We keep getting asked by small video crews and interviewers for a handheld boom pole: a telescoping pole that holds a microphone over someone's head, just out of frame, with the mic cable run along the outside. Plan on 30,000 a year. It has to reach at least 2.2 m and close to 1.1 m or less so it goes in a car boot. Keep it under 850 g without the mic, because people hold it up for long takes. It should carry 1.6 kg of mic, mount and wind cover, held out level at full reach. Nothing you close your hand round should be over 45 mm thick.

One person should be able to change the length in about ten seconds, without tools. Once set by hand, a section must not slip under 200 N along the pole. The mic has to stay aimed within 5 degrees while you do it, and the pole mustn't knock or rattle, since the mic hears everything. People will yank it open to the end of its travel. It'll see dust, drizzle and cold, so the user should be able to open it up for cleaning. Mounts come with either 3/8-16 or 5/8-27 sockets and it must take both. The butt needs a 3/8-16 socket so the pole can stand upright on a stand. Crews use their own cables, so the cable has to come off easily.

We're a camera accessory maker, and assembly is by hand at benches. Our moulds only open and shut, with no side slides, and runners get cut off at the edge of the piece, which leaves a stub of up to half a millimetre.

# The design

**What the pole has to survive**

The worst bending comes from 16 N of microphone, centred about 80 mm past the tip, with the pole level at full reach. The other cases are 200 N along a locked section, a hand twist of about 2 N m at a joint, and a section yanked into its stop.

**How many sections, and of what**

| Choice | At the brief's limits | Verdict |
|---|---|---|
| Two sections | 2 × 1.1 m, less about 85 mm of overlap and 100 mm of end fittings, gives 2.0 m | too short |
| Three sections | 2.5 m from a closed pole under 1 m | chosen |
| Four sections | closes shorter than asked, but adds a third joint to lock, rattle and weigh | no need |
| Steel tubes, same sizes | 540 g × 7.85 / 2.7 = 1,570 g | too heavy |
| Carbon tubes | saves about 230 g that the brief doesn't need, and can't be extruded with ribs inside | no need |

The tubes are aluminium, 30, 26 and 22 mm across and 850, 870 and 923 mm long. The first two have 1 mm walls. The top tube has 0.8 mm, which saves about 30 g at the end where weight is felt most. Together they weigh 215 + 191 + 133 = 539 g.

At the large lock the middle tube sees 16 N × 1.70 m plus 3 N m of own weight. Over a section modulus of 473 mm³ that is about 64 MPa. If both hands are on the lower grip, the base tube sees 45 N m over 639 mm³, or 70 MPa. The alloy yields at 170 MPa or more.

**Locking without turning the microphone**

| Lock | Result |
|---|---|
| Expander inside the tubes | tightened by turning one tube against the next, so the aim is lost |
| Lever clamp | can hold 200 N, but the lever snags the cable and snaps shut near a live microphone |
| Twist collar and split collet | no lever to snag, quiet; chosen |

A collar screws down a threaded sleeve and pushes a slit acetal collet into a 5 degree cone. On the large lock, 2,000 N mm divided by 5.04 mm (0.24 thread lead, 1.9 thread friction, 2.9 shoulder friction) gives about 400 N of thrust. The cone turns that into 400 / 0.293 = 1.37 kN of squeeze (0.293 is the tangent of 5 degrees plus the friction angle). At a friction of 0.2 the grip is 270 N. The small lock holds 310 N, because its radii are smaller.

Both sums take a thread friction of 0.1, so the sleeves' threads carry a bonded dry lubricant. Grease would do as well only until someone cleaned it off: at a friction of 0.2 the 1.9 mm becomes 3.8, and the large lock holds about 197 N.

A cone this slender sticks, so a bead inside the collar catches the collet's flange by 0.6 mm and pulls it out. Three quarters of a turn frees the tube.

Two ribs, 2 mm wide and 0.7 mm high, run along the bores of the base and middle tubes. They sit in 2.4 mm gaps between the next tube's guide shells. The play is 1.7 degrees at the large joint and 1.9 at the small one. A 2 N m twist on the small collar puts about 74 N on each rib of the base tube.

**Quiet tails and a stop**

Each sliding tube bears in its collet and on two acetal half shells at its tail, 85 mm long. The shells have 0.3 mm of play on the diameter. Felt pads 1.2 mm thick in a 1 mm gap take it up, so the tail shouldn't knock.

At full reach the shells' front ends meet the collet. Six 8 mm pegs, 23, 33 and 43 mm from the tail, carry that force into the tube where its bending is low. A snatch is estimated at 2 kN. On four pegs that would be 66 MPa for the large shells and 78 for the small ones, at or above acetal's yield; on six it is 44 and 52 MPa. The felt's windows keep the pegs from sitting nearer the tail. Bending grows from the tail, so the edges of the foremost holes see an estimated 123 MPa, where a last hole at 35 mm would see 100. The sleeve's lip is 0.5 mm wider than the shells, so with the collar unscrewed the whole section pulls out for cleaning.

**Tip, butt, hands and cable**

A steel 3/8-16 stud in a nylon cap stands 10 mm out from its own seat. The seat is 0.5 mm proud of the cap, so a mount tightens on steel. A brass adapter screws over it for 5/8-27. The butt plug holds a brass 3/8-16 insert, open right through so that air can escape on closing.

Two foam grips, 200 mm long, have a 29 mm bore stretched on the 30 mm tube. The lower one is glued; the upper one can slide back 135 mm. Three hook-and-loop straps between them hold the cable.

**Pieces and processes at 30,000 a year**

| Piece | Material | Process, and what it asks |
|---|---|---|
| Base and middle tubes | 6063-T6, anodised | extruded with their ribs, sawn; middle tube drilled in a jig and laser-marked with a warning |
| Top tube | 6063-T6, anodised | plain tube, sawn, drilled and laser-marked with the same warning |
| Sleeves | 6061-T6, anodised; dry lubricant on the thread | turned; cone and bore true to each other, thread relief; thread turned 0.05 mm small on its pitch diameter, where a 0.012 mm film of lubricant adds four times its thickness; no lubricant in the glued bore |
| Collars | 6061-T6, anodised | ribbed extrusion, turned; ribs of one section throughout |
| Collets, guide shells, buckles | acetal | moulded; no undercuts |
| Tip cap, butt plug | PA6-GF30 | moulded round stud and insert; 0.6 degree draft |
| Stud | C10C steel, nickel | cold headed, thread rolled |
| Adapter; insert | C360 brass; adapter nickel plated | turned and tapped; adapter slotted |
| Pads | felt | die cut |
| Grips | EVA foam | tube cut to length, ends rounded |
| Straps, hook tapes | nylon tape | cut, folded, sewn |

The runner stubs decide where the gates go. The collet and plug each have a flat for theirs, and the shells are gated on the tail's end face, off the sliding surface.

Foam tube, felt, tape and plain aluminium tube are bought in. The microphone and mount are the user's.

**Order of assembly**

1. Push the upper grip onto the base tube and bond on the large sleeve.
2. Bond the small sleeve to the middle tube. Snap the large collet into its collar and slide both on from the tail; the shells won't pass the collar's mouth, so they follow, then the pads.
3. Feed the tail into the base tube and screw on the collar.
4. Do the same with the top tube, its cap already bonded on.
5. Fit the adapter, bond in the butt plug, glue on the lower grip and wrap on the straps.

**Check against the brief**

| Target | Verdict |
|---|---|
| Reach 2.2 m | met: 2.50 m |
| Closed 1.1 m | met: 973 mm over the adapter |
| 850 g | met: about 0.7 kg |
| 1.6 kg at the tip | met in the plain tubes, 70 MPa; peg-hole edges estimated at 123 MPa, to be tested |
| Hand size 45 mm | met: grips about 40 mm once stretched on, large collar 38.5 mm |
| Ten seconds, no tools | to be tested; three quarters of a turn per lock |
| 200 N without slip | to be tested, ungreased and after wear and cleaning: 270 N by the sum with the threads' dry lubricant, but about 197 N, a miss, if that wears off. The film must be shown to last, or the cones go to 3 degrees, with more collar travel, for about 226 N |
| Aim within 5 degrees | not shown: 3.6 degrees of play over both joints leaves 1.4 for moulding scatter and any twist of the ribs over strokes of 0.75 and 0.79 m; the extruder must agree a twist limit |
| No knock or rattle | to be tested, also at the loosest tube sizes, where 0.2 mm more gap on each side uses up the felt's squeeze; those need thicker felt or tighter bores |
| Yanked open | to be tested: a snatch estimated at 2 kN is 44 MPa on the large shells' pegs and 52 on the small ones', below acetal's yield of about 65 if the pegs share it evenly |
| Dust, drizzle, cold, cleaning | cleaning met: each section comes out by hand; the rest to be tested, as nothing is sealed and the felt can get wet |
| Both mount threads, butt socket | met |
| Cable comes off easily | met: three straps open by hand |

Weak spots, of which the first two stay open:

- The collar has 2 mm of spare travel, which closes the collet by 0.35 mm. Tube diameters must be held within about 0.09 mm, or the worst collars bottom first. The tube maker has yet to agree to that; if not, the collars need more travel.
- At the loosest tube sizes, shell play could reach 0.7 mm, and the middle tube's peak stress, at its foremost peg holes, an estimated 143 MPa. Tighter bores or thicker shells would lower both.

- The butt socket is for standing upright, not for holding the pole out level.
- Pulling a section out for cleaning is easy, but lifting off its shells peels the felt pads.

One more is a hazard that I don't accept: the felt drags with an estimated 10 N. That holds a loosened section with a light microphone, but not with 1.6 kg, which can fall and trap a finger at the collar. Stiffer pads are no safeguard, since felt wears and gets wet; the pole and its instructions must tell the user to hold the section before loosening its collar. Words don't stop a fall, so each section also needs a stop, not in the model yet, that keeps 25 mm of finger room ahead of the collar; the pole would then close to about 1.02 m. The middle and top tubes are laser-marked with those words just behind the small sleeve and the tip cap, where they show as soon as a section is drawn out. The middle tube's mark is then next to the small collar, which frees the top tube instead, so an arrow on each mark points back towards the tail, to the collar that is meant. The mark lies in the anodising, so it adds no thickness to catch in a collet.

design.py (build123d, millimetres) builds the pieces and their assembly, and ends with product, the parts list, where each made piece names the folder of its shop programs. Its other words: bodies: what moves as one, the first standing still; joins: how the copies of a body hold; joints: a tree, each at 0 in the pose drawn; stops: copies that meet at the end of a range; order: each copy with the way it comes from, and how far; show: about six seconds of the product at work; stands: false if it is held, hung or bolted down; prop: only held or worked on; in_place: wound, tied or threaded where it sits; carries: the load of its use; yearly: how many are made in a year; spec: the ratings, loads, sizes and flows of such a product; turn: leaves its place by turning.

FILE: design.py
"""Handheld microphone boom pole: three tubes, two twist collet locks, two grips, three cable straps."""
from math import acos, atan2, ceil, cos, degrees, hypot, radians, sin, sqrt, tan

from build123d import *


LEAN = 49.5
DRAFT_ANGLE = 0.6  # on cap and plug
DRAFT = tan(radians(DRAFT_ANGLE))
GLUE, PLUG_GLUE = 0.1, 0.15  # epoxy bond lines on a tube and in its raw bore
ROOT_R = 0.6  # inside corners of mouldings
UP = (Align.CENTER, Align.CENTER, Align.MIN)

# Tubes
BASE_D, STEP, WALL = 30, 4, 1
MIDDLE_D, TOP_D = BASE_D - STEP, BASE_D - 2 * STEP
TOP_WALL = 0.8
BASE_L, MIDDLE_L, TOP_L = 850, 870, 923  # cut lengths
KEY_W, KEY_H, KEY_ROUND = 2, 0.7, 0.2  # two ribs along the bores of base and middle tube keep the next tube from turning
MIDDLE_OUT, TOP_OUT = 60, 50  # bare tube ahead of each lock

# Twist locks: z runs from the mouth of the outer tube, and each _R but FLUTE_R and GROOVE_R from that tube's outside
SOCKET, RIM_L, RIM_R = 18, 1.5, 3  # the rim leaves the collar 2 to take up scatter and wear
COLLAR_REAR, COLLAR_FRONT, COLLAR_R, COLLAR_ROUND, COLLAR_CHAMFER = -14.5, 23, 4.25, 2.5, 0.8
FLUTES, FLUTE_R, FLUTE_DEPTH = 10, 1.2, 0.5
GROOVES, GROOVE_R, GROOVE_DEPTH = 50, 0.6, 0.3  # between the fine ribs
THREAD_R, PITCH, THREAD_FROM, THREAD_TO = 2, 1.5, -6, 12  # M34 x 1.5 and M30 x 1.5, over the sleeves' dry lubricant: their pitch diameter is turned 0.05 smaller before coating
NECK_R, RELIEF_R = 1, 2.2  # thread reliefs of sleeve and collar
LIP_R, LEAD_IN = -0.9, 0.4  # the lip seats the tube, and lets the guide shells through
CONE, NOSE = tan(radians(5)), 14  # the sleeve's conical mouth: 2 N m on the collar hold the tube with 270 N
BEAD_FROM, BEAD_TO, BEAD_R = 16.5, 18.5, 0.7  # pulls the collet out of the cone
SHOULDER, CHANNEL_R, MOUTH_R = 21, 1.5, -1.6
COLLET_FROM, COLLET_R, SLIT = 2.5, 0.5, 5
FLANGE_L, FLANGE_R = 2.3, 1.3
FLANGE_FLAT = 0.5  # opposite the slit: keeps the gate's vestige clear of the collar's channel
RELEASE = 270  # degrees from locked to running free

# Guide shells and their felt pads
SHELL_L, SHELL_T, SHELL_GAP = 85, 0.85, KEY_W + 0.4
PEG_HOLE, PEG_D, PEG_L, PEGS_AT = 8, 8.08, 0.95, (23, 33, 43)  # near the tail, where the tube bends least; pushed in by thumb; the next tube shuts them in
PAD_AT, PAD_L, PAD_ARC, PAD_T = 5, 12, 120, 1.2  # self-adhesive, squeezed 0.2 by the next tube's bore
WINDOW_L, WINDOW_ARC = PAD_L + 1, PAD_ARC + 4

# Tip
CAP_D, CAP_L, BOSS_D, BOSS_L = 26.5, 33, 18, 7
CAP_DEPTH = 30.5
STUD_D, STUD_PITCH, STUD_OUT = 9.525, 25.4 / 16, 10  # 3/8-16 UNC microphone thread
UNDERCUT_D, UNDERCUT_L = 7.5, 2  # lets a mount run down to the seat
SEAT_D, SEAT_L, SEAT_PROUD, HEAD_AF, HEAD_L = 12, 5, 0.5, 13, 3.5
ADAPTER_D, ADAPTER_PITCH, ADAPTER_L = 15.875, 25.4 / 27, 13  # 5/8-27 UNS microphone thread
ADAPTER_CHAMFER, COIN_W, COIN_DEPTH = 0.7, 2.5, 2

# Butt
PLUG_FLANGE, PLUG_L, PLUG_WALL, PLUG_RIBS, RIB_T = 3, 23, 2, 6, 1.5
PLUG_FLAT = 1  # on the flange's rim: keeps the gate's vestige inside the grip's bore
INSERT_D, INSERT_L, WAIST_D, WAIST_L = 13.5, 13, 12, 3  # tapped 3/8-16 UNC, for an upright stand or a counterweight

# Grips and straps
GRIP_D, GRIP_L, GRIP_ROUND = 39, 200, 1.5
GRIP_BORE = 29  # stretched on the tube
UPPER_GRIP_AT = 634
STRAP_W, STRAP_T, STRAPS, STRAP_AT, STRAP_PITCH = 22, 1.5, 3, 403, 40
SEWN_TO, FREE_TO, HOOK_FROM, HOOK_TO = 100, 90, 50, 110  # laps, in degrees from the buckle
TAB_ANGLE, TAB_L, TAPE_END = 40, 16, 2  # the tab has length to spare for a cable
BAR_D, BAR_X, BAR_Y, BUCKLE_L = 4, 5.5, 18, 32
FOLD, LAYER = (BAR_D + STRAP_T) / 2, STRAP_T + 0.05
WRAP, LAP, TOP_LAP = [(BASE_D + STRAP_T) / 2 + i * LAYER for i in range(3)]  # radii of the three layers

# Microphone and shock mount, which the pole only carries
MIC_D, MIC_REAR, MIC_FRONT, MIC_ABOVE, MIC_YAW = 20, 150, 165, 77, 30
HOOP_R, CRADLE_R, CRADLE_L, ROD_L, FOOT_D, STEM_D = 38, 19, 40, 64, 18, 13
FOOT_GAP = 1  # the mount's socket bottoms on the adapter, clear of the cap

# Places along the pole, from the butt
LARGE_LOCK = PLUG_FLANGE + BASE_L
SMALL_LOCK = LARGE_LOCK + COLLAR_FRONT + MIDDLE_OUT + SOCKET
CAP_AT = SMALL_LOCK + COLLAR_FRONT + TOP_OUT
TIP = CAP_AT + CAP_L + BOSS_L + SEAT_PROUD
MIDDLE_TAIL, TOP_TAIL = SMALL_LOCK - MIDDLE_L, CAP_AT + CAP_DEPTH - TOP_L


def half_section(points, outside=0):
    """A section for revolving about z, through (radius, z) points; radii count from outside."""
    with BuildSketch() as section:
        with BuildLine():
            Polyline([(outside + r, z) for r, z in points], close=True)
        make_face()
    return Plane.XZ * section.sketch


def sector(d, thickness, z, length, arc):
    """Part of a band on a tube of diameter d, even about +x."""
    wall = half_section([(0, z), (thickness, z), (thickness, z + length), (0, z + length)], d / 2)
    with BuildPart() as part:
        revolve(wall.rotate(Axis.Z, -arc / 2), revolution_arc=arc)
    return part.part


def cone_r(z):
    return LIP_R + z * CONE


def tube_section(d, wall, keyed):
    with BuildSketch() as section:
        Circle(d / 2)
        Circle(d / 2 - wall, mode=Mode.SUBTRACT)
        if keyed:
            with PolarLocations(d / 2 - wall, 2, 90):
                RectangleRounded(2 * KEY_H, KEY_W, KEY_ROUND)
    return section.sketch


def tube(d, length, wall=WALL, keyed=True, holes_at=()):
    with BuildPart() as part:
        extrude(tube_section(d, wall, keyed), length)
        for z in holes_at:  # for the shells' pegs
            with Locations(Plane.YZ.shift_origin((0, 0, z))):
                Hole(PEG_HOLE / 2)
    return part.part


def sleeve(d):
    """Bonded over the mouth of a tube of diameter d: male thread outside, cone inside."""
    rim = RIM_L - SOCKET
    with BuildPart() as part:
        revolve(half_section([
            (GLUE + LEAD_IN, -SOCKET), (RIM_R - 1, -SOCKET), (RIM_R, 1 - SOCKET), (RIM_R, rim), (NECK_R, rim),
            (NECK_R, THREAD_FROM - 1), (THREAD_R, THREAD_FROM), (THREAD_R, NOSE - 1), (NECK_R, NOSE),
            (cone_r(NOSE), NOSE), (LIP_R, 0), (GLUE, 0), (GLUE, LEAD_IN - SOCKET)], d / 2))
    return part.part


def collar_grooves(d):
    """Flutes and fine grooves, which come with the extrusion."""
    with BuildSketch() as grooves:
        for count, size, depth in (FLUTES, FLUTE_R, FLUTE_DEPTH), (GROOVES, GROOVE_R, GROOVE_DEPTH):
            with PolarLocations(d / 2 + COLLAR_R + size - depth, count, 180 / FLUTES):
                Circle(size)
    return grooves.sketch


def collar(d):
    """Screws down the sleeve: its shoulder pushes the collet in, and its bead pulls it out. Unscrewed, it frees the section for cleaning."""
    with BuildPart() as part:
        with Locations((0, 0, COLLAR_REAR)):
            Cylinder(d / 2 + COLLAR_R, COLLAR_FRONT - COLLAR_REAR, align=UP)
        fillet(part.edges().sort_by(Axis.Z)[-1], COLLAR_ROUND)
        chamfer(part.edges().sort_by(Axis.Z)[0], COLLAR_CHAMFER)
        extrude(collar_grooves(d), COLLAR_FRONT, both=True, mode=Mode.SUBTRACT)
        revolve(half_section([
            (-d / 2, COLLAR_REAR), (RELIEF_R, COLLAR_REAR), (RELIEF_R, THREAD_FROM), (THREAD_R, THREAD_FROM),
            (THREAD_R, THREAD_TO), (RELIEF_R, THREAD_TO), (RELIEF_R, BEAD_FROM), (BEAD_R + 0.5, BEAD_FROM),
            (BEAD_R, BEAD_FROM + 1), (BEAD_R, BEAD_TO), (CHANNEL_R, BEAD_TO), (CHANNEL_R, SHOULDER),
            (MOUTH_R, SHOULDER), (MOUTH_R, COLLAR_FRONT), (-d / 2, COLLAR_FRONT)], d / 2), mode=Mode.SUBTRACT)
    return part.part


def collet(d):
    """Slit ring, drawn as it meets both cone and inner tube, so that any further turn squeezes; its thin end stops the guide shells"""
    flange, taper_to = SHOULDER - FLANGE_L, (COLLET_R - LIP_R) / CONE
    with BuildPart() as part:
        revolve(half_section([
            (-STEP / 2, COLLET_FROM), (cone_r(COLLET_FROM), COLLET_FROM), (COLLET_R, taper_to), (COLLET_R, flange),
            (FLANGE_R, flange), (FLANGE_R, SHOULDER - 1), (COLLET_R, SHOULDER), (LEAD_IN - STEP / 2, SHOULDER), (-STEP / 2, NOSE)], d / 2))
        Box(d, SLIT, SHOULDER, align=(Align.MAX, Align.CENTER, Align.MIN), mode=Mode.SUBTRACT)
        split(bisect_by=Plane.YZ.offset(d / 2 + FLANGE_R - FLANGE_FLAT), keep=Keep.BOTTOM)
    return part.part


def guide_shell(d):
    """Half of the bearing and pull-out stop on the tail of a tube of diameter d; its long edges run on the keys"""
    with BuildPart() as part:
        with BuildSketch(Plane.YZ):
            with Locations([(0, z) for z in PEGS_AT]):
                Circle(PEG_D / 2)
        extrude(amount=d)
        Cylinder(d / 2, SHELL_L, align=UP, mode=Mode.INTERSECT)
        Cylinder(d / 2 - PEG_L, SHELL_L, align=UP, mode=Mode.SUBTRACT)
        revolve(half_section([(0, 0), (SHELL_T - LEAD_IN, 0), (SHELL_T, LEAD_IN), (SHELL_T, SHELL_L), (0, SHELL_L)], d / 2))
        split(bisect_by=Plane.YZ.offset(SHELL_GAP / 2))
        add(sector(d - PAD_T, 2 * PAD_T, PAD_AT - (WINDOW_L - PAD_L) / 2, WINDOW_L, WINDOW_ARC), mode=Mode.SUBTRACT)
    return part.part


def felt_pad(d):
    """Stuck on the tube in a shell's window. It takes up the shell's play, so that the tail doesn't knock, and brakes a loosened section"""
    return sector(d, PAD_T, PAD_AT, PAD_L, PAD_ARC)


def make_base_tube():
    return tube(BASE_D, BASE_L)


def make_middle_tube():
    return tube(MIDDLE_D, MIDDLE_L, holes_at=PEGS_AT)


def make_top_tube():
    return tube(TOP_D, TOP_L, TOP_WALL, keyed=False, holes_at=PEGS_AT)


def make_large_sleeve():
    return sleeve(BASE_D)


def make_small_sleeve():
    return sleeve(MIDDLE_D)


def make_large_collar():
    return collar(BASE_D)


def make_small_collar():
    return collar(MIDDLE_D)


def make_large_collet():
    return collet(BASE_D)


def make_small_collet():
    return collet(MIDDLE_D)


def make_large_guide_shell():
    return guide_shell(MIDDLE_D)


def make_small_guide_shell():
    return guide_shell(TOP_D)


def make_large_felt_pad():
    return felt_pad(MIDDLE_D)


def make_small_felt_pad():
    return felt_pad(TOP_D)


def make_tip_stud():
    """z = 0 is the plain seat, on which the cap's mould shuts and a mount tightens; the hexagon takes the torque"""
    with BuildPart() as part:
        with BuildSketch(Plane.XY.offset(-SEAT_L)):
            RegularPolygon(HEAD_AF / 2, 6, major_radius=False)
        extrude(amount=-HEAD_L)
        with Locations((0, 0, -SEAT_L)):
            Cylinder(SEAT_D / 2, SEAT_L, align=UP)
        Cylinder(UNDERCUT_D / 2, UNDERCUT_L, align=UP)
        with Locations((0, 0, UNDERCUT_L)):
            Cylinder(STUD_D / 2, STUD_OUT - UNDERCUT_L, align=UP)
        chamfer(part.edges().sort_by(Axis.Z)[-1], 1)
    return part.part


def make_tip_cap():
    bore = TOP_D / 2 + GLUE
    with BuildPart() as part:
        Cone(CAP_D / 2, CAP_D / 2 - CAP_L * DRAFT, CAP_L, align=UP)
        fillet(part.edges().sort_by(Axis.Z)[-1], 1.5)
        with Locations((0, 0, CAP_L)):
            Cone(BOSS_D / 2, BOSS_D / 2 - BOSS_L * DRAFT, BOSS_L, align=UP)
        fillet(part.edges().sort_by(Axis.Z)[-1], 2)
        fillet(part.edges().filter_by(GeomType.CIRCLE).filter_by_position(Axis.Z, CAP_L, CAP_L).sort_by(SortBy.RADIUS)[0], ROOT_R)
        Cone(bore + CAP_DEPTH * DRAFT, bore, CAP_DEPTH, align=UP, mode=Mode.SUBTRACT)
        add(Pos(Z=TIP - CAP_AT) * make_tip_stud(), mode=Mode.SUBTRACT)
    return part.part


def make_thread_adapter():
    """A coin slot in each end: one tightens it on the stud, the other turns it out of a mount"""
    with BuildPart() as part:
        Cylinder(ADAPTER_D / 2, ADAPTER_L, align=UP)
        chamfer(part.edges().filter_by(GeomType.CIRCLE), ADAPTER_CHAMFER)
        Hole(STUD_D / 2)
        with Locations((0, 0, 0), (0, 0, ADAPTER_L - COIN_DEPTH)):
            Box(2 * ADAPTER_D, COIN_W, COIN_DEPTH, align=UP, mode=Mode.SUBTRACT)
    return part.part


def make_butt_insert():
    """Waisted against pulling out, and knurled against turning (the knurl isn't drawn)"""
    with BuildPart() as part:
        Cylinder(INSERT_D / 2, INSERT_L, align=UP)
        with Locations((0, 0, INSERT_L / 2)):
            Cylinder(INSERT_D / 2, WAIST_L, mode=Mode.SUBTRACT)
            Cylinder(WAIST_D / 2, WAIST_L)
        Hole(STUD_D / 2)
    return part.part


def make_butt_plug():
    spigot, boss, lean = BASE_D / 2 - WALL - PLUG_GLUE, INSERT_D / 2 + PLUG_WALL, (PLUG_L - PLUG_FLANGE) * DRAFT
    with BuildPart() as part:
        revolve(half_section([
            (WAIST_D / 2, 0), (BASE_D / 2, 0), (BASE_D / 2, PLUG_FLANGE), (spigot, PLUG_FLANGE), (spigot - lean, PLUG_L),
            (spigot - PLUG_WALL + lean, PLUG_L), (spigot - PLUG_WALL, PLUG_FLANGE), (boss + lean, PLUG_FLANGE),
            (boss, INSERT_L), (WAIST_D / 2, INSERT_L)]))
        fillet(part.edges().filter_by(GeomType.CIRCLE).filter_by_position(Axis.Z, PLUG_FLANGE, PLUG_FLANGE).sort_by(SortBy.RADIUS)[:2], ROOT_R)
        with BuildSketch(Plane.XY.offset(PLUG_FLANGE)):  # ribs tie the boss to the spigot
            with PolarLocations((boss + spigot - PLUG_WALL) / 2, PLUG_RIBS):
                Rectangle(spigot - boss, RIB_T)
        extrude(amount=INSERT_L - PLUG_FLANGE, taper=DRAFT_ANGLE)
        with BuildSketch(Plane.XY.offset(PLUG_FLANGE)):  # grooves for the tube's keys
            with PolarLocations(spigot, 2, 90):
                Rectangle(2 * KEY_H, SHELL_GAP)
        extrude(amount=PLUG_L - PLUG_FLANGE, taper=-DRAFT_ANGLE, mode=Mode.SUBTRACT)
        split(bisect_by=Plane.YZ.offset(BASE_D / 2 - PLUG_FLAT), keep=Keep.BOTTOM)
        add(make_butt_insert(), mode=Mode.SUBTRACT)
    return part.part


def make_foam_grip():
    with BuildPart() as part:
        Cylinder(GRIP_D / 2, GRIP_L, align=UP)
        fillet(part.edges().filter_by(GeomType.CIRCLE), GRIP_ROUND)
        Hole(GRIP_BORE / 2)
    return part.part


def on_lap(radius, angle):
    """Start and heading of a tape whose straight end runs onto a lap, at that angle from the buckle."""
    heading = Vector(1, 0).rotate(Axis.Z, angle)
    return Vector(0, -radius).rotate(Axis.Z, angle) - heading * TAPE_END, heading


def strap_path():
    """The tape's middle line: start, heading, (straight, turn to the left, radius) for each bend, and the last straight."""
    reach, bar = hypot(BAR_X, BAR_Y), degrees(atan2(BAR_X, BAR_Y))
    (under, leaves), (sewn, sewn_at), (free, free_at) = [
        (sqrt(reach**2 - r**2), bar + degrees(acos(r / reach))) for r in (WRAP + FOLD, LAP - FOLD, TOP_LAP - FOLD)]
    return *on_lap(LAP, -SEWN_TO), [
        (TAPE_END, SEWN_TO - sewn_at, LAP), (sewn, 180 + sewn_at - leaves, FOLD), (under, 2 * leaves - 360, WRAP),
        (under, 180 + free_at - leaves, FOLD), (free, FREE_TO - free_at, TOP_LAP)], TAPE_END


def hook_path():
    return *on_lap(LAP, HOOK_FROM), [(TAPE_END, HOOK_TO - HOOK_FROM, LAP), (TAPE_END, -TAB_ANGLE, FOLD)], TAB_L


def tape(at, heading, bends, end):
    with BuildPart() as part:
        with BuildSketch():
            with BuildLine():
                for straight, turn, radius in bends:
                    run = Line(at, at + heading * straight)
                    arc = JernArc(run @ 1, heading, radius, turn)
                    at, heading = arc @ 1, arc % 1
                Line(at, at + heading * end)
            trace(line_width=STRAP_T)
        extrude(amount=STRAP_W / 2, both=True)
    return part.part


def make_cable_strap():
    """Loop tape, pile outward: sewn round one bar of the buckle, then round the tube and back over the other bar."""
    return tape(*strap_path())


def make_hook_tape():
    """Sewn under the strap's free end, hooks inward, so that it closes on the pile; its end stands off as a tab."""
    return tape(*hook_path())


def make_buckle():
    with BuildPart() as part:
        with BuildSketch(mode=Mode.PRIVATE) as ring:
            RectangleRounded(2 * BAR_X, BUCKLE_L - BAR_D, BAR_D / 2 + 1)
        with BuildSketch(Plane.XZ):
            with Locations((BAR_X, 0)):
                Circle(BAR_D / 2)
        sweep(path=ring.wire())
    return part.part


def make_microphone():
    """Shotgun microphone in its shock mount, on a swivel foot"""
    rod = Vector(CRADLE_R + 1, 0, ROD_L / 2)
    with BuildPart() as head:
        with Locations((0, 0, -MIC_REAR)):
            Cylinder(MIC_D / 2, MIC_REAR + MIC_FRONT, align=UP)
        with Locations([(0, 0, z) for z in range(CRADLE_L // 2 + 5, MIC_FRONT - 15, 5)]):  # slots
            Cylinder(MIC_D / 2, 2, mode=Mode.SUBTRACT)
            Cylinder(MIC_D / 2 - 1.5, 2)
        Cylinder(CRADLE_R, CRADLE_L)
        revolve(half_section([(-4, -4), (0, -4), (0, 4), (-4, 4)], HOOP_R))
        with PolarLocations(rod.X, 4, 45):
            Cylinder(2, ROD_L)
            with Locations((0, 0, rod.Z), (0, 0, -rod.Z)):
                Box(6, 6, 6)
        for angle in range(0, 360, 90):  # elastic cords
            for side in 1, -1:
                hook = Vector(HOOP_R - 2, 0, 2 * side).rotate(Axis.Z, angle)
                cord = Vector(rod.X, 0, rod.Z * side).rotate(Axis.Z, angle + 45 * side) - hook
                with Locations(Plane(hook, z_dir=cord)):
                    Cylinder(1, cord.length, align=UP)
    with BuildPart() as part:
        with Locations((0, 0, FOOT_GAP)):
            Cylinder(FOOT_D / 2, ADAPTER_L + 1, align=UP)
            Cylinder(STEM_D / 2, MIC_ABOVE - HOOP_R + 2, align=UP)
        Cylinder(ADAPTER_D / 2, ADAPTER_L, align=UP, mode=Mode.SUBTRACT)
        with Locations((STEM_D / 2, 0, 2 * ADAPTER_L)):  # the swivel's wing screw
            Box(STEM_D, 5, 7)
            with Locations((STEM_D / 2, 0, 2)):
                Box(5, 4, 20, rotation=(0, 15, 0))
        add(Pos(Z=MIC_ABOVE) * Rot(Y=90) * head.part)
    return part.part


AXIS = Vector(cos(radians(LEAN)), 0, sin(radians(LEAN)))
POLE = Pos(Z=(GRIP_D / 2 - GRIP_ROUND) * AXIS.X + GRIP_ROUND * (1 - AXIS.Z)) * Rot(Y=90 - LEAN)
STRAPS_AT = [STRAP_AT + i * STRAP_PITCH for i in range(STRAPS)]


def along(z, turn=0):
    return POLE * Pos(Z=z) * Rot(Z=turn)

if __name__ == "__main__":
    large_shell, small_shell = make_large_guide_shell(), make_small_guide_shell()
    large_pad, small_pad = make_large_felt_pad(), make_small_felt_pad()
    grip, strap, hook, buckle = make_foam_grip(), make_cable_strap(), make_hook_tape(), make_buckle()
    assembly = Compound(children=[
        along(PLUG_FLANGE) * make_base_tube(),  # Base tube-1
        along(0) * make_butt_plug(),  # Butt plug-1
        along(0) * make_butt_insert(),  # Butt insert-1
        *[along(z) * grip for z in (0, UPPER_GRIP_AT)],  # Foam grip
        *[along(z) * strap for z in STRAPS_AT],  # Cable strap
        *[along(z) * hook for z in STRAPS_AT],  # Hook tape
        *[along(z) * Pos(Y=-BAR_Y) * Rot(X=90) * buckle for z in STRAPS_AT],  # Buckle
        along(LARGE_LOCK) * make_large_sleeve(),  # Large sleeve-1
        along(LARGE_LOCK) * make_large_collet(),  # Large collet-1
        along(LARGE_LOCK, 180 / FLUTES) * make_large_collar(),  # Large collar-1
        along(MIDDLE_TAIL) * make_middle_tube(),  # Middle tube-1
        *[along(MIDDLE_TAIL, turn) * large_shell for turn in (0, 180)],  # Large guide shell
        *[along(MIDDLE_TAIL, turn) * large_pad for turn in (0, 180)],  # Large felt pad
        along(SMALL_LOCK) * make_small_sleeve(),  # Small sleeve-1
        along(SMALL_LOCK) * make_small_collet(),  # Small collet-1
        along(SMALL_LOCK, 180 / FLUTES) * make_small_collar(),  # Small collar-1
        along(TOP_TAIL) * make_top_tube(),  # Top tube-1
        *[along(TOP_TAIL, turn) * small_shell for turn in (0, 180)],  # Small guide shell
        *[along(TOP_TAIL, turn) * small_pad for turn in (0, 180)],  # Small felt pad
        along(CAP_AT) * make_tip_cap(),  # Tip cap-1
        along(TIP) * make_tip_stud(),  # Tip stud-1
        along(TIP) * make_thread_adapter(),  # Thread adapter-1
        along(TIP, -MIC_YAW) * make_microphone(),  # Microphone-1
    ])


def made(name, material, finish, **more):
    return {name: {"folder": name.lower().replace(" ", "_"), "material": material, "finish": finish, **more}}


def thread(male, d, pitch, z0, z1):
    return {"male": male, "d": d, "pitch": pitch, "from": [0, 0, z0], "to": [0, 0, z1]}


def lock_pieces(size, d):
    major = d + 2 * THREAD_R
    return {**made(f"{size} sleeve", BAR_ALLOY, ANODISED, threads=[thread(True, major, PITCH, THREAD_FROM, NOSE)]),
            **made(f"{size} collar", BAR_ALLOY, "#1c1c1d anodised", threads=[thread(False, major, PITCH, THREAD_FROM, THREAD_TO)]),
            **made(f"{size} collet", ACETAL, "white plastic"), **made(f"{size} guide shell", ACETAL, "white plastic"),
            **made(f"{size} felt pad", "felt", "#303030 felt")}


def joint(name, kind, on, z, **more):
    return {"name": name, "type": kind, "on": on, "moves": name, "at": along(z).position, "axis": AXIS, **more}

def screw(name, on, z, pitch, engaged):
    """From tight until it leaves its thread."""
    return joint(name, "screw", on, z, pitch=pitch, range=[0, 360 * ceil(engaged / pitch)], comes_out=True)


def slider(name, on, z, stroke, size):
    """A keyed section, which slides once its lock is loosened."""
    return joint(name, "slide", on, z, range=stroke, holds_by=[f"{size} collet-1", f"{name.title()} tube-1"], after={f"{size.lower()} lock": RELEASE})


def guides(size):
    return [f"{size} {piece}-{n}" for piece in ("guide shell", "felt pad") for n in (1, 2)]


def guide_joins(size, on):
    return [[copy, on, "press" if "shell" in copy else "glue"] for copy in guides(size)]


def put(copy, way, travel):
    return {"put": [copy], "from": way, "travel": travel}


def section_steps(name, size, *front):
    """A section is built aside, its collar from the tail, its shells and pads from the sides; it goes tail first into the next tube's mouth."""
    return [{"group": name, "steps": [
        {"put": [f"{name} tube-1"]}, *front,
        {"group": size, "steps": [{"put": [f"{size} collar-1"]}, put(f"{size} collet-1", -AXIS, 45)]}, put(f"@{size}", -AXIS, TOP_L),
        *[put(copy, way, 20) for copy, way in zip(guides(size), (SIDE, -SIDE) * 2)]]}, put(f"@{name}", AXIS, TOP_L)]


TUBE, BAR_ALLOY, NYLON, ACETAL = "aluminium 6063-T6", "aluminium 6061-T6", "PA6-GF30", "acetal (POM)"
ANODISED, BLACK = "#38383a anodised", "#1c1c1d plastic"
SIDE = Vector(AXIS.Z, 0, -AXIS.X)
LIFT = PITCH * RELEASE / 360  # of a loosened collar
MIDDLE_RANGE = [LIFT - MIDDLE_OUT, LARGE_LOCK + COLLET_FROM + LIFT - MIDDLE_TAIL - SHELL_L]
TOP_RANGE = [LIFT - TOP_OUT, SMALL_LOCK + COLLET_FROM + LIFT - TOP_TAIL - SHELL_L]
GRIP_RANGE = [STRAPS_AT[-1] + BUCKLE_L / 2 - UPPER_GRIP_AT, LARGE_LOCK - SOCKET - UPPER_GRIP_AT - GRIP_L]
NUMBERS = range(1, STRAPS + 1)

product = {
    "name": "Microphone boom pole",
    "yearly": 30000,
    "pieces": {
        **made("Base tube", TUBE, ANODISED), **made("Middle tube", TUBE, ANODISED), **made("Top tube", TUBE, ANODISED),  # middle and top are laser-marked: hold this tube before loosening its collar, with an arrow back to that collar
        **lock_pieces("Large", BASE_D), **lock_pieces("Small", MIDDLE_D),
        **made("Tip cap", NYLON, BLACK),
        **made("Tip stud", "cold-heading steel C10C", "nickel", threads=[thread(True, STUD_D, STUD_PITCH, UNDERCUT_L, STUD_OUT)]),
        **made("Thread adapter", "brass C360", "nickel", threads=[thread(False, STUD_D, STUD_PITCH, 0, ADAPTER_L), thread(True, ADAPTER_D, ADAPTER_PITCH, 0, ADAPTER_L)]),
        **made("Butt plug", NYLON, BLACK),
        **made("Butt insert", "brass C360", "brass", threads=[thread(False, STUD_D, STUD_PITCH, 0, INSERT_L)]),
        **made("Foam grip", "foam", "#303030 foam"),  # closed-cell EVA
        **made("Cable strap", "fabric", "#c8202f fabric"),  # nylon loop tape
        **made("Hook tape", "fabric", "#1c1c1d fabric"),  # nylon hook tape
        **made("Buckle", ACETAL, BLACK),
        # the user's microphone and shock mount are two units of several materials
        "Microphone": {"bought": "shotgun microphone 20 x 315 in a shock mount, 5/8-27", "prop": True, "material": "aluminium", "finish": "light grey paint",
                       "grams": 230, "threads": [thread(False, ADAPTER_D, ADAPTER_PITCH, FOOT_GAP, ADAPTER_L)]},
    },
    "bodies": {
        "base": ["Base tube-1"],
        "upper grip": ["Foam grip-2"],
        # each collet travels with its collar but is free to turn in its channel
        "large lock": ["Large collar-1", "Large collet-1"],
        "middle": ["Middle tube-1", *guides("Large"), "Small sleeve-1"],
        "small lock": ["Small collar-1", "Small collet-1"],
        "top": ["Top tube-1", *guides("Small"), "Tip cap-1", "Tip stud-1"],
        "adapter": ["Thread adapter-1"],
        "microphone": ["Microphone-1"],
    },
    "joins": [
        ["Large sleeve-1", "Base tube-1", "glue"], ["Small sleeve-1", "Middle tube-1", "glue"], ["Tip cap-1", "Top tube-1", "glue"],
        ["Butt plug-1", "Base tube-1", "glue"], ["Foam grip-1", "Base tube-1", "glue"],
        ["Tip cap-1", "Tip stud-1", "overmould"], ["Butt plug-1", "Butt insert-1", "overmould"],
        ["Large collet-1", "Large collar-1", "snap"], ["Small collet-1", "Small collar-1", "snap"],
        *guide_joins("Large", "Middle tube-1"), *guide_joins("Small", "Top tube-1"),
        # the straps close by hook and loop, and can be opened and set anywhere on the pole
        *[[f"Cable strap-{n}", "Base tube-1", "tie"] for n in NUMBERS], *[[f"Cable strap-{n}", f"{piece}-{n}", "sew"] for piece in ("Buckle", "Hook tape") for n in NUMBERS],
    ],
    "joints": [
        screw("large lock", "base", LARGE_LOCK, PITCH, NOSE - THREAD_FROM),
        slider("middle", "base", LARGE_LOCK, MIDDLE_RANGE, "Large"),
        screw("small lock", "middle", SMALL_LOCK, PITCH, NOSE - THREAD_FROM),
        slider("top", "middle", SMALL_LOCK, TOP_RANGE, "Small"),
        screw("adapter", "top", TIP, STUD_PITCH, STUD_OUT),
        screw("microphone", "adapter", TIP, ADAPTER_PITCH, ADAPTER_L - FOOT_GAP),
        joint("upper grip", "turn-slide", "base", UPPER_GRIP_AT, range={"slide": GRIP_RANGE, "turn": [-180, 180]}, holds_by=["Foam grip-2", "Base tube-1"]),
    ],
    "stops": [
        # a collar goes a little past 0 as the collet squeezes
        {"joint": "large lock", "at": 0, "between": ["Large collet-1", "Large sleeve-1"]},
        {"joint": "small lock", "at": 0, "between": ["Small collet-1", "Small sleeve-1"]},
        {"joint": "middle", "at": MIDDLE_RANGE[0], "between": ["Small sleeve-1", "Large collar-1"]},
        {"joint": "middle", "at": MIDDLE_RANGE[1], "between": ["Large guide shell-1", "Large collet-1"]},
        {"joint": "top", "at": TOP_RANGE[0], "between": ["Tip cap-1", "Small collar-1"]},
        {"joint": "top", "at": TOP_RANGE[1], "between": ["Small guide shell-1", "Small collet-1"]},
        {"joint": "upper grip.slide", "at": GRIP_RANGE[0], "between": ["Foam grip-2", f"Buckle-{STRAPS}"]},  # it goes further once the straps are moved
        {"joint": "upper grip.slide", "at": GRIP_RANGE[1], "between": ["Foam grip-2", "Large sleeve-1"]},
    ],
    "order": [
        {"put": ["Base tube-1"]}, put("Foam grip-2", AXIS, 240), put("Large sleeve-1", AXIS, 40),
        *section_steps("Middle", "Large", put("Small sleeve-1", AXIS, 40)),
        # cap and plug are moulded round stud and insert, not slid over them
        *section_steps("Top", "Small", {"group": "tip", "steps": [{"put": ["Tip stud-1"]}, put("Tip cap-1", AXIS, 50)]}, put("@tip", AXIS, 40)),
        put("Thread adapter-1", AXIS, 20),
        {"group": "butt", "steps": [{"put": ["Butt insert-1"]}, put("Butt plug-1", AXIS, 30)]}, put("@butt", -AXIS, 30),
        put("Foam grip-1", -AXIS, 210),
        # buckle and hook tape are sewn to each strap before the strap is wrapped on
        {"put": [f"Buckle-{n}" for n in NUMBERS], "from": [0, -1, 0], "travel": 20},
        *[{"put": [f"{piece}-{n}" for n in NUMBERS], "in_place": "wound"} for piece in ("Cable strap", "Hook tape")],
        put("Microphone-1", AXIS, 20),
    ],
    "show": [
        {"move": {"small lock": RELEASE}, "seconds": 0.6}, {"move": {"top": TOP_RANGE[1] - LIFT}, "seconds": 1.6}, {"move": {"small lock": 0}, "seconds": 0.6},
        {"move": {"large lock": RELEASE}, "seconds": 0.6}, {"move": {"middle": MIDDLE_RANGE[1] - LIFT}, "seconds": 1.6}, {"move": {"large lock": 0}, "seconds": 0.6},
    ],
    "carries": [{"on": ["Thread adapter-1"], "newtons": 16}],
    "stands": False,
    "spec": {"grams": 700,  # without microphone and mount
             "loads": [{"joint": "large lock", "newton_metres": 2}, {"joint": "small lock", "newton_metres": 2},
                       {"joint": "middle", "newtons": 200}, {"joint": "top", "newtons": 200}],
             "mates": [["Tip stud-1", "3/8-16"], ["Thread adapter-1", "5/8-27"], ["Butt insert-1", "3/8-16"]]},
}
